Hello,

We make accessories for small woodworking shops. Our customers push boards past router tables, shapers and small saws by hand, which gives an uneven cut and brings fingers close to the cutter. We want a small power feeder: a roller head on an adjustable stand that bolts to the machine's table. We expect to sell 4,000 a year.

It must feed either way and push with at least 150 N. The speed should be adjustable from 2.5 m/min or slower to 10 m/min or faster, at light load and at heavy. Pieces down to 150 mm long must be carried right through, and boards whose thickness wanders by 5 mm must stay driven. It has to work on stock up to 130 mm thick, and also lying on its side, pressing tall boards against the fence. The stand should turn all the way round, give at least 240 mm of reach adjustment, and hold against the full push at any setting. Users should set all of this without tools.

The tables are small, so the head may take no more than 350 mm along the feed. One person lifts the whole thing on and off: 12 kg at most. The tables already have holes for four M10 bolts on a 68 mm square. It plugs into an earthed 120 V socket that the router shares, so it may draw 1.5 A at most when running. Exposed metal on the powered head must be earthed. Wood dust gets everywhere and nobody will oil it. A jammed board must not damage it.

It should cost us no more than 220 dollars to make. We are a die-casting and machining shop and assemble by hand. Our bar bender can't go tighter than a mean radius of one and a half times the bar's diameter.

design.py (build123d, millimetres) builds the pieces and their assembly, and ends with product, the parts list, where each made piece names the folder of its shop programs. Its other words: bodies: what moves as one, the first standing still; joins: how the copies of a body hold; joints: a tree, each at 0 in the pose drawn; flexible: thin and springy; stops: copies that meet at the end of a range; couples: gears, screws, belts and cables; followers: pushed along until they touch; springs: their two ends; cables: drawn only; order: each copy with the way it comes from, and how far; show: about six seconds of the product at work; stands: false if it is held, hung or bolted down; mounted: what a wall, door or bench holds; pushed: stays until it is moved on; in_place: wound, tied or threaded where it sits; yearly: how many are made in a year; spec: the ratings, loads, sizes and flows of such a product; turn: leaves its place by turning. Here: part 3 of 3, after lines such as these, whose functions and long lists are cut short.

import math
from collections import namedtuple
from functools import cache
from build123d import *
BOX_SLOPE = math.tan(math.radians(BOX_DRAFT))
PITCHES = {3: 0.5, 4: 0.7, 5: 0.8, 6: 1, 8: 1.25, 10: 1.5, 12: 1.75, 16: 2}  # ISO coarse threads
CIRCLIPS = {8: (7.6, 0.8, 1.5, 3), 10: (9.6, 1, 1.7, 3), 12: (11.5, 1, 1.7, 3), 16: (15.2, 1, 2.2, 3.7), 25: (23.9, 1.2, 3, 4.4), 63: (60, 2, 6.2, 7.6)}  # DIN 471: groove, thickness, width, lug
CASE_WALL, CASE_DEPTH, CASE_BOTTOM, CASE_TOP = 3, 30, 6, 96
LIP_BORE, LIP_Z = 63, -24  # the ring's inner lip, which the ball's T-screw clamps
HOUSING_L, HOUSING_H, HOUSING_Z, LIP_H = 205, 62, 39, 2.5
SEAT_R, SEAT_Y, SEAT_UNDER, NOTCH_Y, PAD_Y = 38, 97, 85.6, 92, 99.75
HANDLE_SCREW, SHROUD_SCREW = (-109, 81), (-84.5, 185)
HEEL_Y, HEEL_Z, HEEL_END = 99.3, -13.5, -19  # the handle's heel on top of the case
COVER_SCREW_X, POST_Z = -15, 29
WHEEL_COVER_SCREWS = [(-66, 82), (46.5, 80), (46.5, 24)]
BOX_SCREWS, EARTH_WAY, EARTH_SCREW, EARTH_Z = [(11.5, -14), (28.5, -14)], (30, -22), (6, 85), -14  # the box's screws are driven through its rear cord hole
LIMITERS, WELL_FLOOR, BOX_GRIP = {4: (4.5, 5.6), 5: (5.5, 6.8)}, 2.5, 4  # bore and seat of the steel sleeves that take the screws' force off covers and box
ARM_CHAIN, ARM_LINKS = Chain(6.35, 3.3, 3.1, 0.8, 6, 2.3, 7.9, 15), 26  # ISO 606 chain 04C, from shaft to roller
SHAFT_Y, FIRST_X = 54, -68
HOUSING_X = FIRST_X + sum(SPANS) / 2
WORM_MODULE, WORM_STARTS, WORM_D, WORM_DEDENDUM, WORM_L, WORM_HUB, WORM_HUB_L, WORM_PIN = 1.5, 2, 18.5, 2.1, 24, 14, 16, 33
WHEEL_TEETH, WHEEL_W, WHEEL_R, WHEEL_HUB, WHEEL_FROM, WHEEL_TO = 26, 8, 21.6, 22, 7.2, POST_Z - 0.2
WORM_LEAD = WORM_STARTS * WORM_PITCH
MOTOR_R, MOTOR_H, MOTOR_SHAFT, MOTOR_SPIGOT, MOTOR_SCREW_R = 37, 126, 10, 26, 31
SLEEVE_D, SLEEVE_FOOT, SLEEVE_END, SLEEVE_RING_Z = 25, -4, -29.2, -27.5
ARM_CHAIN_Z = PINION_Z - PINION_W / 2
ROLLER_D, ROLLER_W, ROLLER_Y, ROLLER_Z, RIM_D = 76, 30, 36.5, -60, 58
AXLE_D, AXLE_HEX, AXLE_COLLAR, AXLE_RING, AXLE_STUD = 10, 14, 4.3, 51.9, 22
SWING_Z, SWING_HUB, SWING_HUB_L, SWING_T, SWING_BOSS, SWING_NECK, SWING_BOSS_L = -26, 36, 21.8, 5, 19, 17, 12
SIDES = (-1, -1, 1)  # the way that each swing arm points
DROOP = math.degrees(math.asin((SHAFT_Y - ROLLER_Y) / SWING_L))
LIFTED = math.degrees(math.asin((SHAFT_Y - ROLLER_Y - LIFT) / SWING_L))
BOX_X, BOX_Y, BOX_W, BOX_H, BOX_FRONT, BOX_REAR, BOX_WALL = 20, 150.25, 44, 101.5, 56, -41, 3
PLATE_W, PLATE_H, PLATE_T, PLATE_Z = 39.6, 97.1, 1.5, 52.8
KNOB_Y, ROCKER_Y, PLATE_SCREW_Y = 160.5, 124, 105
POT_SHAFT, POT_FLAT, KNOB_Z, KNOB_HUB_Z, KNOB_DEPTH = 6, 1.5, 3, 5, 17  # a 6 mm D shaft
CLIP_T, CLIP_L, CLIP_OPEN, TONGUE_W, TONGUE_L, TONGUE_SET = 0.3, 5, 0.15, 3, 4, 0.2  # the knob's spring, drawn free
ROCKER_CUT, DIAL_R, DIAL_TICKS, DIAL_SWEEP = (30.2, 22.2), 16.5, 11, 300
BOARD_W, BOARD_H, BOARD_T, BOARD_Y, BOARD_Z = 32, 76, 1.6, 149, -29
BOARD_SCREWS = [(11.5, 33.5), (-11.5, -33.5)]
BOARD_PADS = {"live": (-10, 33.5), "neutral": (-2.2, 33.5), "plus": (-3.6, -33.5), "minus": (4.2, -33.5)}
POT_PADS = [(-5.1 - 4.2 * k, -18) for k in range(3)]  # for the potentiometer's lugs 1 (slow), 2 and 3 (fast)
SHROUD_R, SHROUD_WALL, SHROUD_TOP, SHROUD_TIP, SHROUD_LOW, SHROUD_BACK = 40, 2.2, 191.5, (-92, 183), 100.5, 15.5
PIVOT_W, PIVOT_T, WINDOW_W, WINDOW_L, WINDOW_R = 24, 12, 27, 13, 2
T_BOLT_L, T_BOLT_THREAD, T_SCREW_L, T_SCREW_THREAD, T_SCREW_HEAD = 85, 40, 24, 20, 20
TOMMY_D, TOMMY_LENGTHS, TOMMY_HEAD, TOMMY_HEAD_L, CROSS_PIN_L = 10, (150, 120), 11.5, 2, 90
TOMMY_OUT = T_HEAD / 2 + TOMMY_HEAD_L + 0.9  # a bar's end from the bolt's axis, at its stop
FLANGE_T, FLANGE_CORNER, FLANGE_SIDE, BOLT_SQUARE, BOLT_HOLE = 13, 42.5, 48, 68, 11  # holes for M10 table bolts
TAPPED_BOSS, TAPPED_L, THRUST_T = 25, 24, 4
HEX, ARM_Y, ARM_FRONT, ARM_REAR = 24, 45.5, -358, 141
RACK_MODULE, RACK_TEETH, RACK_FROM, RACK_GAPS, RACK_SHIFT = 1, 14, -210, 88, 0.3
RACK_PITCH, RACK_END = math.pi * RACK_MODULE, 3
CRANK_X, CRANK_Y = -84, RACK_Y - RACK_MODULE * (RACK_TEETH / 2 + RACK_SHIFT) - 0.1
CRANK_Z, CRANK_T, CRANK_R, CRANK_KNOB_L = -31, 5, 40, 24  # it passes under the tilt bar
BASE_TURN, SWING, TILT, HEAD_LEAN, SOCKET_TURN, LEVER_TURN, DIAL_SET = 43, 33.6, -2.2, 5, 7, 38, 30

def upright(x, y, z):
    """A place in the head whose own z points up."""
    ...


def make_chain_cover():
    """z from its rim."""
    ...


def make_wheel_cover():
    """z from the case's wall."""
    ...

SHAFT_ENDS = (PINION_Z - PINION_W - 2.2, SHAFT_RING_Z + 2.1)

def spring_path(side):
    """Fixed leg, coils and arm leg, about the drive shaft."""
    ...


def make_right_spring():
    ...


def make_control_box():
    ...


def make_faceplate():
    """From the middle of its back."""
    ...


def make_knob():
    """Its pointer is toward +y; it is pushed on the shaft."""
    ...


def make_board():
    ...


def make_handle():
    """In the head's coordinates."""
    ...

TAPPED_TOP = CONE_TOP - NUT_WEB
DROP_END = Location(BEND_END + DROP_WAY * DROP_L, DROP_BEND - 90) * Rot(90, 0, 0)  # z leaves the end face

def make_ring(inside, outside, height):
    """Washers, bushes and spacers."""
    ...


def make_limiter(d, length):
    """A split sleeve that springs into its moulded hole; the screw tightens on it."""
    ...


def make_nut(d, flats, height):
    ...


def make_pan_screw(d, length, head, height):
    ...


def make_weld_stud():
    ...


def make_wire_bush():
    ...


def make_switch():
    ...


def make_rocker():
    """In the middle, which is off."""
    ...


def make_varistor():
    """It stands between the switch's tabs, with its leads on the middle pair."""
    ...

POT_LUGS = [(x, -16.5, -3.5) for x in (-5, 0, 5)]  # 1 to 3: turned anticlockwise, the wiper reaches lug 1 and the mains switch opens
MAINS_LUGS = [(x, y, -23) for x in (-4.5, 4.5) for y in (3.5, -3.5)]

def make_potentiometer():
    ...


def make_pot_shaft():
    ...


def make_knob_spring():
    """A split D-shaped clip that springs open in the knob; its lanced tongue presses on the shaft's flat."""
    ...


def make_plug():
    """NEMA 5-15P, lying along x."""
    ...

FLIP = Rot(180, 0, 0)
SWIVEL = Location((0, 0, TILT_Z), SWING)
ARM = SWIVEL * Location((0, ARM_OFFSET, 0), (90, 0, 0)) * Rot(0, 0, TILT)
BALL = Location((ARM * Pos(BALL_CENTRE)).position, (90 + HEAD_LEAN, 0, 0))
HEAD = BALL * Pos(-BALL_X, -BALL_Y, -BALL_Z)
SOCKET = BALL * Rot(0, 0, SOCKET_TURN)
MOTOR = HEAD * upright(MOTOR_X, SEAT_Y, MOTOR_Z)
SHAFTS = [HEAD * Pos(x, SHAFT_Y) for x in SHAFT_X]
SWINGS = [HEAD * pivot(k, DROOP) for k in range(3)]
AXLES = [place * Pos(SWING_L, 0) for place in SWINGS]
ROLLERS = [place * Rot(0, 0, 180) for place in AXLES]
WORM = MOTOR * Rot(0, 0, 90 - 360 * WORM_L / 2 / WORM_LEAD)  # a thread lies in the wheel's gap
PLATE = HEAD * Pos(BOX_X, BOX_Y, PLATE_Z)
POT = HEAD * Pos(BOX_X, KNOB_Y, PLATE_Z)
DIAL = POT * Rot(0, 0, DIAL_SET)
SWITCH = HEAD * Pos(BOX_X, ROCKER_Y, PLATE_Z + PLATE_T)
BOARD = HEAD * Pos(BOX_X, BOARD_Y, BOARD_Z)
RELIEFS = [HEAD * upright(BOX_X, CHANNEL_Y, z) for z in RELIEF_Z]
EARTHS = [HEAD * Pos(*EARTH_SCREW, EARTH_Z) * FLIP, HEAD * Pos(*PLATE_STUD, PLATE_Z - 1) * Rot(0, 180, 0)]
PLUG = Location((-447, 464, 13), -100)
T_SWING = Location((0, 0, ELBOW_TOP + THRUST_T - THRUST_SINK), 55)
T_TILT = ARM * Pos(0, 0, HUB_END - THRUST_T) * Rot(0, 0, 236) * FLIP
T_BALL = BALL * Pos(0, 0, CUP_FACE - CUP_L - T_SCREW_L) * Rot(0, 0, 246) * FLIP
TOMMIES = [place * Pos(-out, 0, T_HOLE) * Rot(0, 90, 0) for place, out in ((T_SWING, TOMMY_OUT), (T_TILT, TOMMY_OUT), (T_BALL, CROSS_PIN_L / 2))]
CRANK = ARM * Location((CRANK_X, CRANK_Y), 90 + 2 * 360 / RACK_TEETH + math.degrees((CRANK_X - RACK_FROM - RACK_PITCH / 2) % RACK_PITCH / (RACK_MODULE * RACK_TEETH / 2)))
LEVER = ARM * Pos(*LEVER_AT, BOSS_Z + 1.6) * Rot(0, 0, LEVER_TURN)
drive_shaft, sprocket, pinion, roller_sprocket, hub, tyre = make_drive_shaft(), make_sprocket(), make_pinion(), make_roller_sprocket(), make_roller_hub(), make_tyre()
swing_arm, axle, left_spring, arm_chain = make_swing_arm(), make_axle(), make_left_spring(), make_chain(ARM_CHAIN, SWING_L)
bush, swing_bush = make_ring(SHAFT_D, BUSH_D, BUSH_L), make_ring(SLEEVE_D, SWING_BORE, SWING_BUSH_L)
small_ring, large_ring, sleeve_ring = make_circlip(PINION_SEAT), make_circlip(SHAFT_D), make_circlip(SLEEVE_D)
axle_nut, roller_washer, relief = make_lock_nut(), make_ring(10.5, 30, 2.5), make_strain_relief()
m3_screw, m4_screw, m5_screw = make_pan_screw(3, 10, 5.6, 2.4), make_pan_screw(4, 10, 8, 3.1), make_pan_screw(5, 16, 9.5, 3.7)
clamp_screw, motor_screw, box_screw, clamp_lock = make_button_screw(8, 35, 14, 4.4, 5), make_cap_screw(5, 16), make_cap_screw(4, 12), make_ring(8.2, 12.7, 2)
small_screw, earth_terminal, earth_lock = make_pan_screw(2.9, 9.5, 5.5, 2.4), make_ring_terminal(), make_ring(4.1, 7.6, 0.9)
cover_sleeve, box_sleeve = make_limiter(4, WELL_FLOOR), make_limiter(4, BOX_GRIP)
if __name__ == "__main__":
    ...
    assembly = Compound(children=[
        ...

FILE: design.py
        *[place * Pos(0, 0, SWING_Z) * swing_bush for place in SWINGS],  # Swing bush
        *[place * left_spring for place in SHAFTS[:2]],  # Left spring
        SHAFTS[2] * make_right_spring(),  # Right spring-1
        *[place * Pos(0, 0, SLEEVE_RING_Z + 0.1) * sleeve_ring for place in SHAFTS],  # Sleeve ring

        *[place * Pos(0, 0, ARM_CHAIN_Z) * pinion for place in SHAFTS],  # Pinion
        *[place * Pos(0, 0, SHAFT_ENDS[0] + 1.1) * small_ring for place in SHAFTS],  # Pinion ring
        *[place * Pos(0, 0, SWING_Z) * axle for place in AXLES],  # Axle
        *[place * Pos(0, 0, SWING_Z + SWING_BOSS_L) * axle_nut for place in AXLES],  # Axle nut
        *[place * Pos(0, 0, ARM_CHAIN_Z) * roller_sprocket for place in ROLLERS],  # Roller sprocket
        *[place * Pos(0, 0, ARM_CHAIN_Z) * arm_chain for place in SWINGS],  # Roller chain
        *[place * Pos(0, 0, ROLLER_Z) * hub for place in ROLLERS],  # Roller hub
        *[place * Pos(0, 0, ROLLER_Z) * tyre for place in ROLLERS],  # Tyre
        *[place * Pos(0, 0, SWING_Z - AXLE_RING + 0.05) * roller_washer for place in AXLES],  # Roller washer
        *[place * Pos(0, 0, SWING_Z - AXLE_RING - 1) * small_ring for place in AXLES],  # Roller ring
        HEAD * make_wheel_cover(),  # Wheel cover-1
        *[HEAD * Pos(*at, -CASE_DEPTH) * FLIP * cover_sleeve for at in WHEEL_COVER_SCREWS],  # Wheel cover sleeve
        *[HEAD * Pos(*at, -CASE_DEPTH - WELL_FLOOR) * FLIP * m4_screw for at in WHEEL_COVER_SCREWS],  # M4 screw
        HEAD * Pos(HOUSING_X, SHAFT_Y, HOUSING_Z) * make_chain_cover(),  # Chain cover-1
        HEAD * Pos(COVER_SCREW_X, SHAFT_Y, POST_Z) * make_limiter(5, WELL_FLOOR),  # Chain cover sleeve-1
        HEAD * Pos(COVER_SCREW_X, SHAFT_Y, POST_Z + WELL_FLOOR) * m5_screw,  # M5 screw-1

        HEAD * make_handle(),  # Handle-1

        HEAD * Pos(*HANDLE_SCREW, 3.5) * m5_screw,  # M5 screw-2
        HEAD * upright(HANDLE_SCREW[0], HEEL_Y + (HEEL_Z + 4 - HEEL_END) * BOX_SLOPE, HEEL_Z) * m4_screw,  # M4 screw-4
        HEAD * make_control_box(),  # Control box-1
        *[HEAD * upright(x, PAD_Y, z) * box_sleeve for x, z in BOX_SCREWS],  # Box sleeve
        *[HEAD * upright(x, PAD_Y + BOX_GRIP, z) * box_screw for x, z in BOX_SCREWS],  # Box screw
        HEAD * Pos(*SHROUD_SCREW, SHROUD_BACK + 2.5) * make_pan_screw(3.5, 13, 6.6, 2.9),  # Shroud screw-1
        BOARD * make_board(),  # Speed board-1
        *[BOARD * Pos(*at, BOARD_T) * small_screw for at in BOARD_SCREWS],  # Small screw
        *[place * relief for place in RELIEFS],  # Strain relief
        HEAD * upright(EARTH_WAY[0], PAD_Y - 1.2, EARTH_WAY[1]) * make_wire_bush(),  # Wire bush-1
        *[place * earth_terminal for place in EARTHS],  # Earth terminal
        *[place * Pos(0, 0, 0.75) * earth_lock for place in EARTHS],  # Earth lock washer
        EARTHS[0] * Pos(0, 0, 1.65) * make_pan_screw(4, 8, 8, 3.1),  # Earth screw-1
        EARTHS[1] * Pos(0, 0, -1) * make_weld_stud(),  # Earth stud-1
        EARTHS[1] * Pos(0, 0, -1) * make_ring(6, 12, 1),  # Earth shim-1
        EARTHS[1] * Pos(0, 0, 1.65) * make_nut(4, 7, 3.2),  # Earth nut-1
        PLATE * make_faceplate(),  # Faceplate-1
        HEAD * Pos(BOX_X, PLATE_SCREW_Y, PLATE_Z + PLATE_T) * small_screw,  # Small screw-3
        POT * make_potentiometer(),  # Potentiometer-1
        DIAL * make_pot_shaft(),  # Potentiometer shaft-1
        POT * Pos(0, 0, PLATE_T) * make_nut(7, 10, 2),  # Potentiometer nut-1
        DIAL * Pos(0, 0, KNOB_Z) * make_knob(),  # Knob-1
        DIAL * Pos(0, 0, KNOB_Z + KNOB_HUB_Z) * make_knob_spring(),  # Knob spring-1
        SWITCH * make_switch(),  # Switch-1
        SWITCH * Pos(0, 0, 1) * make_rocker(),  # Rocker-1
        SWITCH * Pos(0, 0, -23) * make_varistor(),  # Varistor-1
        PLUG * make_plug(),  # Plug-1
    ])


def spot(place, *point):
    return (place * Pos(*point)).position


def way(place, *direction):
    return spot(place, *direction) - place.position


def copies(name, *numbers):
    return [f"{name}-{n}" for n in numbers or [1]]


def made(name, material, finish, **more):
    return {name: {"folder": name.lower().replace(" ", "_").replace("-", "_"), "material": material, "finish": finish, **more}}


def bought(name, sold_as, material=None, finish=None, grams=None, **more):
    return {name: {"bought": sold_as, **{k: v for k, v in (("material", material), ("finish", finish), ("grams", grams)) if v}, **more}}


def thread(d, start, end, male=False, pitch=None):
    return {"male": male, "d": d, "pitch": pitch or PITCHES[d], "from": start, "to": end}


def joint(name, kind, on, moves, place, **more):
    return {"name": name, "type": kind, "on": on, "moves": moves, "at": place.position, "axis": way(place, 0, 0, 1), **more}


def put(names, place, direction, travel, **more):
    return {"put": names, "from": way(place, *direction), "travel": travel, **more}


def sleeved(moulding, side):
    """A moulding with its screws' sleeves pressed in."""
    return {"group": f"sleeved {moulding}", "steps": [{"put": [moulding]}, put(SLEEVED[moulding], HEAD, side, 15)]}


def wire(colour, *points, d=2.2):
    """A lead inside the head."""
    return {"d": d, "finish": f"{colour} plastic", "through": [["head", spot(place, *p), way(place, *heading)] for place, p, heading in points]}


GREEN, BLACK, A380, FREE_CUTTING = "#356b4d paint", "#1d1e21 plastic", "aluminium A380", "free-cutting steel 11SMnPb30"
X, Y, Z, LESS_X, LESS_Y, LESS_Z = (1, 0, 0), (0, 1, 0), (0, 0, 1), (-1, 0, 0), (0, -1, 0), (0, 0, -1)
WORLD, THREE = Location(), (1, 2, 3)
MOTOR_UNIT = "permanent-magnet DC gear motor 74 mm, 120 V 1.2 A 94 W, 3300 rpm with a 4:1 planetary stage in its foot, self-holding thermal cut-out and earthed three-core lead"
POT_UNIT = "panel potentiometer 100k linear with two-pole mains switch 250 V 4 A, insulating 6 mm D shaft, M7 bush with nut"
SWITCH_UNIT = "reversing rocker switch, two-pole changeover, halts at centre off, cut-out 30.2 x 22.2, 125 V DC 4 A"
PATCH = "with nylon locking patch"  # DIN 267-28: bought ready on the thread and dry, so nothing drips on the ABS covers
REACH = (CRANK_X - RACK_FROM - RACK_GAPS * RACK_PITCH + RACK_END, CRANK_X - RACK_FROM - RACK_END)
RACK_RATIO = math.radians(RACK_MODULE * RACK_TEETH / 2)
SHAFT_NAMES = ["Worm shaft-1", "Drive shaft-1", "Drive shaft-2"]
SPRING_NAMES = ["Left spring-1", "Left spring-2", "Right spring-1"]
ON_SHAFTS = [["Key-1", "Worm wheel-1", "Sprocket-1"], copies("Sprocket", 2, 3), ["Sprocket-4", "Spacer-1"]]
SWING_PLAY, TILT_PLAY = (length - 2 * TOMMY_OUT for length in TOMMY_LENGTHS)
RINGS = [("Crank ring-1", "Rack pinion-1"), ("Socket ring-1", "Socket-1"), *[(f"Lifting ring-{n}", f"T-bolt-{n}") for n in (1, 2)],
         *[(ring, "Case-1") for ring in copies("Sleeve ring", *THREE)], *[(f"{ring}-{n}", shaft) for n, shaft in zip(THREE, SHAFT_NAMES) for ring in ("Sprocket ring", "Pinion ring")]]
SLEEVED = {"Wheel cover-1": copies("Wheel cover sleeve", *THREE), "Chain cover-1": ["Chain cover sleeve-1"], "Control box-1": copies("Box sleeve", 1, 2)}
OUTLET = MOTOR * Rot(0, 0, 25) * Pos(MOTOR_R + 5, 0, 115)
TAB = {(x, y): (SWITCH, (10 * x, 5.5 * y, -25), Z) for x in (-1, 0, 1) for y in (-1, 1)}
PAD = {name: (BOARD, (*at, BOARD_T), LESS_Z) for name, at in BOARD_PADS.items()}
MAINS = [(POT, lug, Z) for lug in MAINS_LUGS]
LUGS = [(place, (17, 0, 1.65), LESS_X) for place in EARTHS]
CORD_ENDS = [(place, (0, 0, -14), LESS_Z) for place in RELIEFS]


def leaving(end):
    place, point, heading = end
    return place, point, -Vector(heading)


product = {
    "name": "Power feeder",
    "yearly": 4000,
    "pieces": {
        **made("Base", A380, GREEN, threads=[thread(16, (0, 0, TAPPED_TOP - TAPPED_L), (0, 0, TAPPED_TOP))]),
        **made("Elbow", "aluminium A356", GREEN), **made("Bracket", A380, GREEN), **made("Bracket cover", A380, GREEN),
        **made("Case", A380, GREEN), **made("Swing arm", A380, "aluminium"), **made("Socket", "aluminium 7075-T6", "aluminium"), **made("Cup", "aluminium 6061-T6", "aluminium"),
        **made("Ball", "aluminium 6061-T6", "#36383b anodised aluminium"),
        **made("T-bolt", FREE_CUTTING, "chrome", threads=[thread(16, (0, 0, -T_BOLT_L), (0, 0, T_BOLT_THREAD - T_BOLT_L), True)]),
        **made("T-screw", FREE_CUTTING, "chrome", threads=[thread(12, (0, 0, -T_SCREW_L), (0, 0, T_SCREW_THREAD - T_SCREW_L), True)]),
        **made("Pivot bar", "alloy steel 42CrMo4", "zinc steel", threads=[thread(12, (0, 0, 0), (0, 0, PIVOT_T))]),
        **made("Swing bar", "steel C45", "chrome", set=True), **made("Tilt bar", "steel C45", "chrome", set=True), **made("Lever", "mild steel S235", "chrome"),
        **made("Arm", "mild steel S235", "chrome"), **made("Arm drop", "mild steel S235", "chrome"),
        **made("Rack pinion", FREE_CUTTING, "blackened steel"), **made("Crank", "mild steel S235", "blackened steel"),
        **made("Worm", "steel C45", "steel"), **made("Worm wheel", "phosphor bronze", "bronze"), **made("Gear cap", A380, "aluminium"),
        **made("Worm shaft", FREE_CUTTING, "steel"), **made("Drive shaft", FREE_CUTTING, "steel"), **made("Axle", "cold-heading steel C10C", "steel"),
        **made("Sprocket", "sintered steel", "grey steel"), **made("Pinion", "sintered steel", "grey steel"), **made("Roller sprocket", "sintered steel", "grey steel"),
        **made("Left spring", "spring steel", "blackened steel"), **made("Right spring", "spring steel", "blackened steel"),
        **made("Roller hub", "PA6-GF30", BLACK), **made("Tyre", "rubber", "#c9a24a rubber"),
        **made("Wheel cover", "ABS", BLACK), **made("Chain cover", "ABS", BLACK), **made("Control box", "ABS V0", BLACK), **made("Handle", "PA6-GF30", BLACK),
        **made("Knob", "ABS V0", "#e0252f plastic"), **made("Faceplate", "aluminium 5052-H32", "aluminium"), **made("Speed board", "FR4", "green"),
        **bought("Motor", MOTOR_UNIT, "steel", "#1d1e21 paint", 1400, threads=[thread(5, (0, y, 0), (0, y, 13)) for y in (-MOTOR_SCREW_R, MOTOR_SCREW_R)]),
        **bought("Motor shaft", MOTOR_UNIT, "steel", "steel", 70),
        **bought("Long chain", "roller chain 081, simplex, 24 pitches", "steel", "steel", 85), **bought("Short chain", "roller chain 081, simplex, 18 pitches", "steel", "steel", 64),
        **bought("Roller chain", f"roller chain 04C-1, simplex, {ARM_LINKS} pitches", "steel", "steel", 24),
        **bought("Swing bush", "wrapped composite bush 25 x 28 x 20", "mild steel strip with sintered bronze and PTFE lining", "tin-plated steel", 18.7),
        **bought("Bush", "sintered bronze bush 12 x 16 x 12", "sintered bronze", "bronze", 7), **bought("Spacer", "spacer sleeve 12 x 18 x 12", "steel", "zinc steel", 13),
        **bought("Key", "feather key 4 x 4 x 16, round ends", "steel C45", "steel", 1.9),
        **bought("Worm pin", "slotted spring pin ISO 8752 3 x 14", "spring steel", "blackened steel", 0.5, flexible=True),
        **{name: {"bought": f"shaft circlip DIN 471 {d} x {CIRCLIPS[d][1]}", "material": "spring steel", "finish": "blackened steel", "flexible": True}
           for name, d in (("Sprocket ring", 12), ("Pinion ring", 10), ("Roller ring", 10), ("Crank ring", 8), ("Lifting ring", 16), ("Sleeve ring", SLEEVE_D), ("Socket ring", LIP_BORE))},
        **bought("Roller washer", "large washer ISO7093 M10, 30 x 2.5", "mild steel", "zinc steel", 12),
        **bought("Lifting washer", "shim ring 17 x 24 x 1, steel, DIN 988", "steel", "steel"),
        **bought("Cover shim", "shim ring 9 x 15 x 1, steel, DIN 988", "steel", "steel"),  # the cover's screws seat on these, chosen so that the arm just slides
        **bought("Thrust bearing", "needle thrust cage AXK 1730 between two AS 1730 washers, 17 x 30 x 4", "steel", "steel", 11),
        **bought("Clamp lock washer", "spring lock washer M8, DIN 7980, square section, 8.1 x 12.7 x 2", "spring steel", "zinc steel"),
        **bought("Ball lock washer", "spring lock washer DIN 7980, 10.2 x 16 x 2.5", "spring steel", "zinc steel"),
        **bought("Earth lock washer", "spring lock washer M4, DIN 127 B, 4.1 x 7.6 x 0.9", "spring steel", "zinc steel"),
        **{name: {"bought": size} for name, size in (
            ("Swivel nut", "ISO4032 M16"), ("Axle nut", "ISO7040 M8"), ("Earth nut", "ISO4032 M4"), ("Lever stud", f"ROD M8x50 {PATCH}"), ("Lever washer", "ISO7089 M8"), ("Clamp screw", "ISO7380 M8x35"),
            ("Ball screw", "ISO4762 M10x25"), ("Motor screw", f"ISO4762 M5x16 {PATCH}"), ("Box screw", "ISO4762 M4x12"),
            ("M3 screw", f"ISO7045 M3x10 {PATCH}"), ("M4 screw", "ISO7045 M4x10"), ("Earth screw", "ISO7045 M4x8"), ("Small screw", "TAPPING 2.9x9.5"), ("Shroud screw", "TAPPING 3.5x13"))},
        **{name: {"bought": f"split steel sleeve (compression limiter) M{d}, {LIMITERS[d][0]} x {LIMITERS[d][1]} x {length}", "material": "spring steel", "finish": "zinc steel", "flexible": True}
           for name, d, length in (("Wheel cover sleeve", 4, WELL_FLOOR), ("Chain cover sleeve", 5, WELL_FLOOR), ("Box sleeve", 4, BOX_GRIP))},
        **bought("M5 screw", "ISO7045 M5x16", finish="blackened steel"),
        **bought("Crank handle", f"revolving knob 22 x 24, M6 stud {PATCH}", "PA6", BLACK, 14, threads=[thread(6, (0, 0, 0), (0, 0, -CRANK_T), True)]),  # its grip turns on the stud
        **bought("Switch", SWITCH_UNIT, "PA6", BLACK, 12), **bought("Rocker", SWITCH_UNIT, "PA6", "#3a3b3f plastic", 4),
        **bought("Potentiometer", POT_UNIT, "zinc steel", "zinc steel", 12, threads=[thread(7, (0, 0, 1), (0, 0, 7), True, 0.75)]),
        **bought("Potentiometer shaft", POT_UNIT, "PA6", BLACK, 0.8), **bought("Varistor", "disc varistor 10 mm, 150 V AC 200 V DC", "ceramic", "blue paint", 1),
        **bought("Potentiometer nut", POT_UNIT, "brass", "nickel", 0.8, threads=[thread(7, (0, 0, 0), (0, 0, 2), False, 0.75)]),
        **bought("Knob spring", f"knob spring clip for a 6 mm D shaft, {CLIP_L} long, strip {CLIP_T}", "spring steel", "blackened steel", flexible=True),
        **bought("Strain relief", "strain relief bushing, hole 14 x 12.6, round cord 8", "PA6", BLACK, 2.1),
        **bought("Wire bush", "flanged insulating bush 3.2 x 5.8 x 9, flange 8", "PA6", BLACK, 0.2),
        **bought("Cross pin", "centre-grooved pin ISO 8742 10 x 90", "steel", "zinc steel", 55),
        **bought("Earth stud", "weld stud M4 x 8, ISO 13918 PT, aluminium", "aluminium 5052-H32", "aluminium", 0.3, threads=[thread(4, (0, 0, 2), (0, 0, 8), True)]),
        **bought("Earth shim", "shim ring 6 x 12 x 1, steel, DIN 988", "steel", "zinc steel"),
        **bought("Earth terminal", "insulated ring lug M4, 18 AWG", "copper", "tin", 0.6),
        **bought("Plug", "earthed mains plug 5-15P moulded on SJT 18/3 cord, 125 V 10 A", "PVC", BLACK, 27),
    },
    "bodies": {
        "base": ["Base-1", "Plug-1"],
        "elbow": ["Elbow-1", "Swivel nut-1", "Thrust bearing-1"],
        "bracket": ["Bracket-1", "Bracket cover-1", "Thrust bearing-2", "Lever stud-1", "Lever washer-1", *[c for name in ("Clamp screw", "Clamp lock washer", "Cover shim") for c in copies(name, *THREE)]],
        "lever": ["Lever-1"],
        "crank": ["Rack pinion-1", "Crank-1", "Crank ring-1", "Crank handle-1"],
        "arm": ["Arm-1", "Arm drop-1", "Ball-1", "Ball lock washer-1", "Ball screw-1"],
        "socket": ["Socket-1", "Socket ring-1", "Cup-1", "Pivot bar-1"],  # cup and pivot bar float along the T-screw
        "head": ["Case-1", "Motor-1", "Gear cap-1", "Long chain-1", "Short chain-1", "Wheel cover-1", "Chain cover-1", "Handle-1",
                 "Control box-1", "Shroud screw-1", "Speed board-1", "Wire bush-1", "Earth screw-1", "Earth stud-1", "Earth shim-1", "Earth nut-1", "Faceplate-1", "Potentiometer-1",
                 "Potentiometer nut-1", "Switch-1", "Varistor-1", *SPRING_NAMES, *copies("Bush", *range(1, 8)), *copies("M3 screw", *THREE, 4), "M4 screw-4",
                 *[sleeve for sleeves in SLEEVED.values() for sleeve in sleeves],
                 *[c for name in ("Sleeve ring", "M4 screw", "Small screw") for c in copies(name, *THREE)],
                 *[c for name in ("Motor screw", "M5 screw", "Box screw", "Strain relief", "Earth terminal", "Earth lock washer") for c in copies(name, 1, 2)]],
        "worm": ["Motor shaft-1", "Worm-1", "Worm pin-1"],
        "dial": ["Potentiometer shaft-1", "Knob-1", "Knob spring-1"],
        "rocker": ["Rocker-1"],
        **{f"{name} bolt": [f"T-bolt-{n}", f"Lifting washer-{n}", f"Lifting ring-{n}"] for n, name in enumerate(("swing", "tilt"), 1)},
        "swing bar": ["Swing bar-1"], "tilt bar": ["Tilt bar-1"], "ball screw": ["T-screw-1", "Cross pin-1"],
        **{f"shaft {n}": [SHAFT_NAMES[n - 1], *ON_SHAFTS[n - 1], f"Sprocket ring-{n}", f"Pinion-{n}", f"Pinion ring-{n}"] for n in THREE},
        **{f"swing arm {n}": [f"{name}-{n}" for name in ("Swing arm", "Swing bush", "Axle", "Axle nut", "Roller chain", "Roller washer", "Roller ring")] for n in THREE},
        **{f"roller {n}": [f"{name}-{n}" for name in ("Roller sprocket", "Roller hub", "Tyre")] for n in THREE},
    },
    "joins": [
        ["Arm drop-1", "Arm-1", "solder"],  # silver brazed in a jig, over spigot and shoulder
        ["Varistor-1", "Switch-1", "solder"], ["Earth stud-1", "Faceplate-1", "weld"], ["Worm pin-1", "Worm-1", "press"], ["Worm pin-1", "Motor shaft-1", "press"],
        ["Cross pin-1", "T-screw-1", "press"], *[[*pair, "snap"] for pair in RINGS],
        *[[sleeve, moulding, "press"] for moulding, sleeves in SLEEVED.items() for sleeve in sleeves],
        ["Knob spring-1", "Knob-1", "press"], ["Knob spring-1", "Potentiometer shaft-1", "clamp"],
        ["Switch-1", "Faceplate-1", "snap"], *[[relief, "Control box-1", "snap"] for relief in copies("Strain relief", 1, 2)],
        *[[bush, "Case-1", "press"] for bush in copies("Bush", *range(1, 7))], ["Bush-7", "Gear cap-1", "press"],
        *[[f"Swing bush-{n}", f"Swing arm-{n}", "press"] for n in THREE], *[[f"Tyre-{n}", f"Roller hub-{n}", "overmould"] for n in THREE],
    ],
    "joints": [
        joint("swing", "hinge", "base", "elbow", SWIVEL, range=[0, 360], after={"swing bar": -SWING_PLAY}, holds_by=["Elbow-1", "Base-1"]),  # its T-bolt is slackened first
        joint("swing clamp", "screw", "base", "swing bolt", T_SWING, pitch=2, range=[0, 360], after={"swing bar": -SWING_PLAY}),  # turned further, it lifts the elbow off
        joint("swing bar", "slide", "swing bolt", "swing bar", TOMMIES[0], range=[-SWING_PLAY, 0], holds_by="hand"),
        joint("tilt", "hinge", "elbow", "bracket", ARM, range=[-180, 0], after={"swing bar": -SWING_PLAY / 2, "tilt clamp": 90},
              holds_by=["Bracket-1", "Elbow-1"]),  # past a table's edge it goes further both ways
        joint("tilt clamp", "screw", "elbow", "tilt bolt", T_TILT, pitch=2, range=[0, 360]),  # turned further, it lifts the bracket off
        joint("tilt bar", "slide", "tilt bolt", "tilt bar", TOMMIES[1], range=[-TILT_PLAY, 0], holds_by="hand"),
        joint("reach clamp", "screw", "bracket", "lever", LEVER, pitch=1.25, range=[0, 3600], comes_out=True),
        joint("crank", "hinge", "bracket", "crank", CRANK, range=[-end / RACK_RATIO for end in REACH[::-1]], after={"reach clamp": 90}, holds_by=["Bracket cover-1", "Arm-1"]),  # through the rack
        joint("reach", "slide", "bracket", "arm", ARM * Pos(0, ARM_Y) * Rot(0, 90, 0), range=REACH, holds_by=["Bracket cover-1", "Arm-1"]),
        joint("level", "ball", "arm", "socket", SOCKET * Rot(-90, 0, 0), range={"tilt": [-3, 90], "lean": [-3, 3], "turn": [-90, 150]},
              after={"tilt clamp": 90, "tilt": -15, "ball clamp": 90}, holds_by=["Cup-1", "Ball-1"]),
        joint("roll", "hinge", "socket", "head", BALL, range=[-20, 70], after={"tilt clamp": 90, "tilt": -30, "ball clamp": 90}, holds_by=["Pivot bar-1", "Case-1"]),
        joint("ball clamp", "screw", "socket", "ball screw", T_BALL, pitch=1.75, range=[0, 3240], comes_out=True),
        joint("motor", "hinge", "head", "worm", MOTOR),
        *[joint(f"shaft {n}", "hinge", "head", f"shaft {n}", SHAFTS[n - 1]) for n in THREE],
        *[joint(f"lift {n}", "hinge", "head", f"swing arm {n}", SHAFTS[n - 1], range=sorted([0, SIDES[n - 1] * (DROOP - LIFTED)])) for n in THREE],
        *[joint(f"roller {n}", "hinge", f"swing arm {n}", f"roller {n}", AXLES[n - 1]) for n in THREE],
        joint("speed", "hinge", "head", "dial", POT, range=[-DIAL_SWEEP / 2 - DIAL_SET, DIAL_SWEEP / 2 - DIAL_SET]),
        joint("direction", "hinge", "head", "rocker", SWITCH * Pos(0, 0, 1) * Rot(90, 0, 0), range=[-10, 10]),
    ],
    "stops": [{"joint": "swing clamp", "at": 360, "between": ["Lifting washer-1", "Elbow-1"]}, {"joint": "tilt clamp", "at": 360, "between": ["Lifting washer-2", "Bracket-1"]},
              *[{"joint": f"lift {n}", "at": at, "between": [f"Swing arm-{n}", "Case-1"]} for n in THREE for at in (0, SIDES[n - 1] * (DROOP - LIFTED))]],

    "couples": [
        {"follows": "reach", "drive": "crank", "ratio": -RACK_RATIO, "between": ["Arm-1", "Rack pinion-1"]},
        {"follows": "shaft 1", "drive": "motor", "ratio": -WORM_STARTS / WHEEL_TEETH, "between": ["Worm wheel-1", "Worm-1"]},
        {"follows": "shaft 2", "drive": "shaft 1", "between": ["Sprocket-2", "Sprocket-1"], "belt": "Long chain-1"},
        {"follows": "shaft 3", "drive": "shaft 2", "between": ["Sprocket-4", "Sprocket-3"], "belt": "Short chain-1"},
        *[{"follows": f"roller {n}", "drive": f"shaft {n}", "between": [f"Roller sprocket-{n}", f"Pinion-{n}"], "belt": f"Roller chain-{n}"} for n in THREE],
    ],
    "followers": [{"joint": "swing clamp", "between": ["Swing bar-1", "Lever-1", "Bracket-1"], "pushed": True}],  # a hand turns the bar out of the arm's way
    "springs": [{"copy": name, "from": ["head", spot(place, *spring_path(side) @ 0)], "to": [f"swing arm {n}", spot(place, *spring_path(side) @ 1)]}
                for n, name, place, side in zip(THREE, SPRING_NAMES, SHAFTS, SIDES)],
    "cables": [
        {"d": 7.8, "finish": "black rubber", "through": [
            ["head", spot(RELIEFS[0], 0, 0, -14), way(RELIEFS[0], *Z)], ["head", spot(RELIEFS[0], 0, 0, 10), way(RELIEFS[0], *Z)], ["head", spot(HEAD, -8, 225, -8), way(HEAD, -0.7, 0, -0.7)],
            ["head", spot(HEAD, -38, 190, -50), way(HEAD, 0, -1, -0.3)], ["head", spot(HEAD, -40, 95, -105), way(HEAD, 0, -1, -0.6)],
            ["base", spot(PLUG, 300, 0, -9), way(PLUG, *LESS_X)], ["base", spot(PLUG, 46, 0, 0), way(PLUG, *LESS_X)]]},
        {"d": 7.8, "finish": "black rubber", "through": [
            ["head", spot(RELIEFS[1], 0, 0, -14), way(RELIEFS[1], *Z)], ["head", spot(RELIEFS[1], 0, 0, 9), way(RELIEFS[1], *Z)], ["head", OUTLET.position, way(OUTLET, *LESS_X)]]},
        wire("black", CORD_ENDS[0], MAINS[0]), wire("black", leaving(MAINS[1]), PAD["live"]), wire("white", CORD_ENDS[0], MAINS[2]), wire("white", leaving(MAINS[3]), PAD["neutral"]),
        wire("green", CORD_ENDS[0], (HEAD, (EARTH_WAY[0], PAD_Y + 12, EARTH_WAY[1]), LESS_Y), (HEAD, (EARTH_WAY[0], CASE_TOP - 6, EARTH_WAY[1]), LESS_Y), LUGS[0]),
        wire("green", CORD_ENDS[0], LUGS[1]), wire("green", CORD_ENDS[1], LUGS[1]),  # the earth leads of case, faceplate and motor are crimped to the cord's earth core
        *[wire("blue", (BOARD, (*pad, BOARD_T), Z), (POT, lug, Y), d=1.5) for pad, lug in zip(POT_PADS, POT_LUGS)],
        wire("red", leaving(PAD["plus"]), TAB[-1, 1]), wire("black", leaving(PAD["minus"]), TAB[-1, -1]),
        wire("red", leaving(TAB[-1, 1]), (SWITCH, (0, 0, -34), X), TAB[1, -1]), wire("black", leaving(TAB[-1, -1]), (SWITCH, (0, 0, -38), X), TAB[1, 1]),
        wire("red", CORD_ENDS[1], TAB[0, 1]), wire("black", CORD_ENDS[1], TAB[0, -1]),
    ],
    "order": [
        {"group": "feed head", "steps": [
            {"put": ["Case-1"]},
            put(copies("Bush", 1, 3, 5), HEAD, LESS_Z, 20), put(copies("Bush", 2, 4, 6), HEAD, Z, 50), put(["Wire bush-1"], HEAD, Y, 12),
            {"group": "worm shaft", "steps": [{"put": ["Worm shaft-1"]}, put(["Key-1"], HEAD, Y, 10), put(["Worm wheel-1"], HEAD, Z, 55)]}, put(["@worm shaft"], HEAD, Z, 100),
            {"group": "motor", "steps": [{"put": ["Motor-1", "Motor shaft-1"]}, put(["Worm-1"], WORM, LESS_Z, 45), put(["Worm pin-1"], WORM, X, 20)]},
            put(["@motor"], HEAD, Y, 90, lead=WORM_LEAD, at=MOTOR.position), put(copies("Motor screw", 1, 2), HEAD, LESS_Y, 110),
            {"group": "gear cap", "steps": [{"put": ["Gear cap-1"]}, put(["Bush-7"], HEAD, Z, 15)]},  # the worm's room is packed with grease first
            put(["@gear cap"], HEAD, Z, 35), put(copies("M3 screw", *THREE, 4), HEAD, Z, 30), put(SHAFT_NAMES[1:], HEAD, Z, 100),
            put(copies("Sprocket", 3, 4), HEAD, Z, 30), {"put": ["Short chain-1"], "in_place": "wound"},
            put(["Sprocket-1", "Sprocket-2", "Spacer-1"], HEAD, Z, 20), {"put": ["Long chain-1"], "in_place": "wound"}, put(copies("Sprocket ring", *THREE), HEAD, Z, 10),
            put(SPRING_NAMES, HEAD, LESS_Z, 45),
            *[step for n in THREE for step in (
                {"group": f"swing arm {n}", "steps": [{"put": [f"Swing arm-{n}"]}, put([f"Swing bush-{n}"], HEAD, LESS_Z, 25), put([f"Axle-{n}"], HEAD, LESS_Z, 25), put([f"Axle nut-{n}"], HEAD, Z, 15)]},
                put([f"@swing arm {n}"], HEAD, LESS_Z, 45))],
            *[put(copies(name, *THREE), HEAD, LESS_Z, 55) for name in ("Sleeve ring", "Pinion", "Pinion ring", "Roller sprocket")],
            {"put": copies("Roller chain", *THREE), "in_place": "wound"},
            sleeved("Control box-1", LESS_Y), put(["@sleeved Control box-1"], HEAD, Z, 100),
            *[{"put": [screw], "path": [way(HEAD, 0, 20, 0), way(HEAD, BOX_X - x, 0, 0), way(HEAD, 0, 95, 0)]} for screw, (x, _) in zip(copies("Box screw", 1, 2), BOX_SCREWS)],
            *[put([name], HEAD, LESS_Z, 20) for name in ("Earth terminal-1", "Earth lock washer-1", "Earth screw-1")],
            *[step for n in THREE for step in (
                {"group": f"roller {n}", "steps": [{"put": [f"Roller hub-{n}"]}, put([f"Tyre-{n}"], HEAD, LESS_Z, 35)]},  # the tyre is moulded on
                put([f"@roller {n}"], HEAD, LESS_Z, 45))],
            *[put(copies(name, *THREE), HEAD, LESS_Z, 10) for name in ("Roller washer", "Roller ring")],
            sleeved("Wheel cover-1", Z), put(["@sleeved Wheel cover-1"], HEAD, LESS_Z, 60), put(copies("M4 screw", *THREE), HEAD, LESS_Z, 65),
            put(["Speed board-1"], HEAD, Z, 90), put(copies("Small screw", 1, 2), HEAD, Z, 95), put(copies("Strain relief", 1, 2), HEAD, Y, 25),
            {"group": "panel", "steps": [{"put": ["Faceplate-1"]}, *[put([name], HEAD, LESS_Z, 15) for name in ("Earth stud-1", "Earth shim-1", "Earth terminal-2", "Earth lock washer-2", "Earth nut-1")],
                                         put(["Potentiometer-1", "Potentiometer shaft-1"], HEAD, LESS_Z, 25), put(["Potentiometer nut-1"], HEAD, Z, 20),
                                         put(["Switch-1", "Rocker-1"], HEAD, Z, 30), put(["Varistor-1"], HEAD, LESS_Z, 15),
                                         {"group": "knob", "steps": [{"put": ["Knob-1"]}, put(["Knob spring-1"], HEAD, LESS_Z, 20)]}, put(["@knob"], HEAD, Z, 20)]},
            {"put": ["@panel"], "turn": {"at": spot(PLATE, 0, PLATE_H / 2, 0), "axis": way(HEAD, *LESS_X), "angle": 5}, "path": [way(HEAD, 0, -2.2, 0.2), way(HEAD, 0, 0, 35)]},
            put(["Small screw-3"], HEAD, Z, 10),
            put(["Handle-1"], HEAD, LESS_X, 70), put(["M5 screw-2", "Shroud screw-1"], HEAD, Z, 50), put(["M4 screw-4"], HEAD, Y, 20),
            sleeved("Chain cover-1", LESS_Z), put(["@sleeved Chain cover-1"], HEAD, Z, 35), put(["M5 screw-1"], HEAD, Z, 50)]},
        *[{"group": name, "steps": [{"put": [bolt]}, put([bar], place, Z, 70)]} for name, bolt, bar, place in
          zip(("swing handle", "tilt handle", "ball handle"), ("T-bolt-1", "T-bolt-2", "T-screw-1"), ("Swing bar-1", "Tilt bar-1", "Cross pin-1"), TOMMIES)],
        {"group": "elbow", "steps": [{"put": ["Elbow-1"]}, put(["Swivel nut-1"], SWIVEL, X, 45), put(["Thrust bearing-1"], WORLD, Z, 10), put(["@swing handle"], WORLD, Z, 90),
                                     *[put([name], WORLD, LESS_Z, 50) for name in ("Lifting washer-1", "Lifting ring-1")]]},
        {"group": "bracket", "steps": [{"put": ["Bracket-1"]}, put(["Thrust bearing-2"], ARM, LESS_Z, 10), put(["@tilt handle"], ARM, LESS_Z, 90),
                                       *[put([name], ARM, Z, 50) for name in ("Lifting washer-2", "Lifting ring-2")]]},
        {"put": ["Base-1"]}, put(["@elbow"], WORLD, Z, 50), put(["@bracket"], ARM, LESS_Z, 50),
        {"group": "arm", "steps": [{"put": ["Arm-1"]}, put(["Arm drop-1"], ARM, LESS_X, 35)]},
        put(["@arm"], ARM, LESS_Z, 40), put(["Rack pinion-1"], ARM, LESS_Z, 40), put(copies("Cover shim", *THREE), ARM, LESS_Z, 20),
        put(["Bracket cover-1"], ARM, LESS_Z, 55), put(["Lever stud-1"], ARM, Z, 40),
        put(copies("Clamp lock washer", *THREE), ARM, LESS_Z, 15), put(copies("Clamp screw", *THREE), ARM, LESS_Z, 40),
        put(["Lever washer-1"], ARM, Z, 20), put(["Lever-1"], ARM, Z, 20),
        *[put([name], ARM, LESS_Z, 15) for name in ("Crank-1", "Crank ring-1", "Crank handle-1")],
        {"group": "ball joint", "steps": [{"put": ["Socket-1"]}, put(["Ball-1"], SOCKET, LESS_Z, 115), put(["Cup-1"], SOCKET, LESS_Z, 70), put(["Pivot bar-1"], SOCKET, Y, 70)]},
        put(["@ball joint"], ARM * DROP_END, Z, 30), put(["Ball lock washer-1"], ARM * DROP_END, Z, 50), put(["Ball screw-1"], ARM * DROP_END, Z, 75),
        put(["@feed head"], HEAD, LESS_Z, 60), put(["Socket ring-1"], HEAD, LESS_Z, 15), put(["@ball handle"], HEAD, LESS_Z, 55), put(["Plug-1"], WORLD, Z, 30),
    ],
    "show": [{"move": {"tilt clamp": 90, "reach clamp": 90, "ball clamp": 90}, "seconds": 0.5},
             {"move": {"tilt": -15, "crank": 540}, "seconds": 1}, {"move": {"level.tilt": 90}, "seconds": 1},
             {"move": {"tilt clamp": 0, "reach clamp": 0, "ball clamp": 0, "speed": -70, "direction": 10}, "seconds": 0.5},
             {"move": {"motor": 360 * WHEEL_TEETH / WORM_STARTS, **{f"lift {n}": SIDES[n - 1] * (DROOP - LIFTED) / 2 for n in THREE}}, "seconds": 3, "steady": True}],
    "stands": False,
    "mounted": ["Base-1"],
    "spec": {"volts": 120, "watts": 94, "grams": 10500, "loads": [{"on": "Case-1", "newtons": 150, "way": X}], "mates": [["Base-1", f"holes {BOLT_SQUARE}"]]},
}
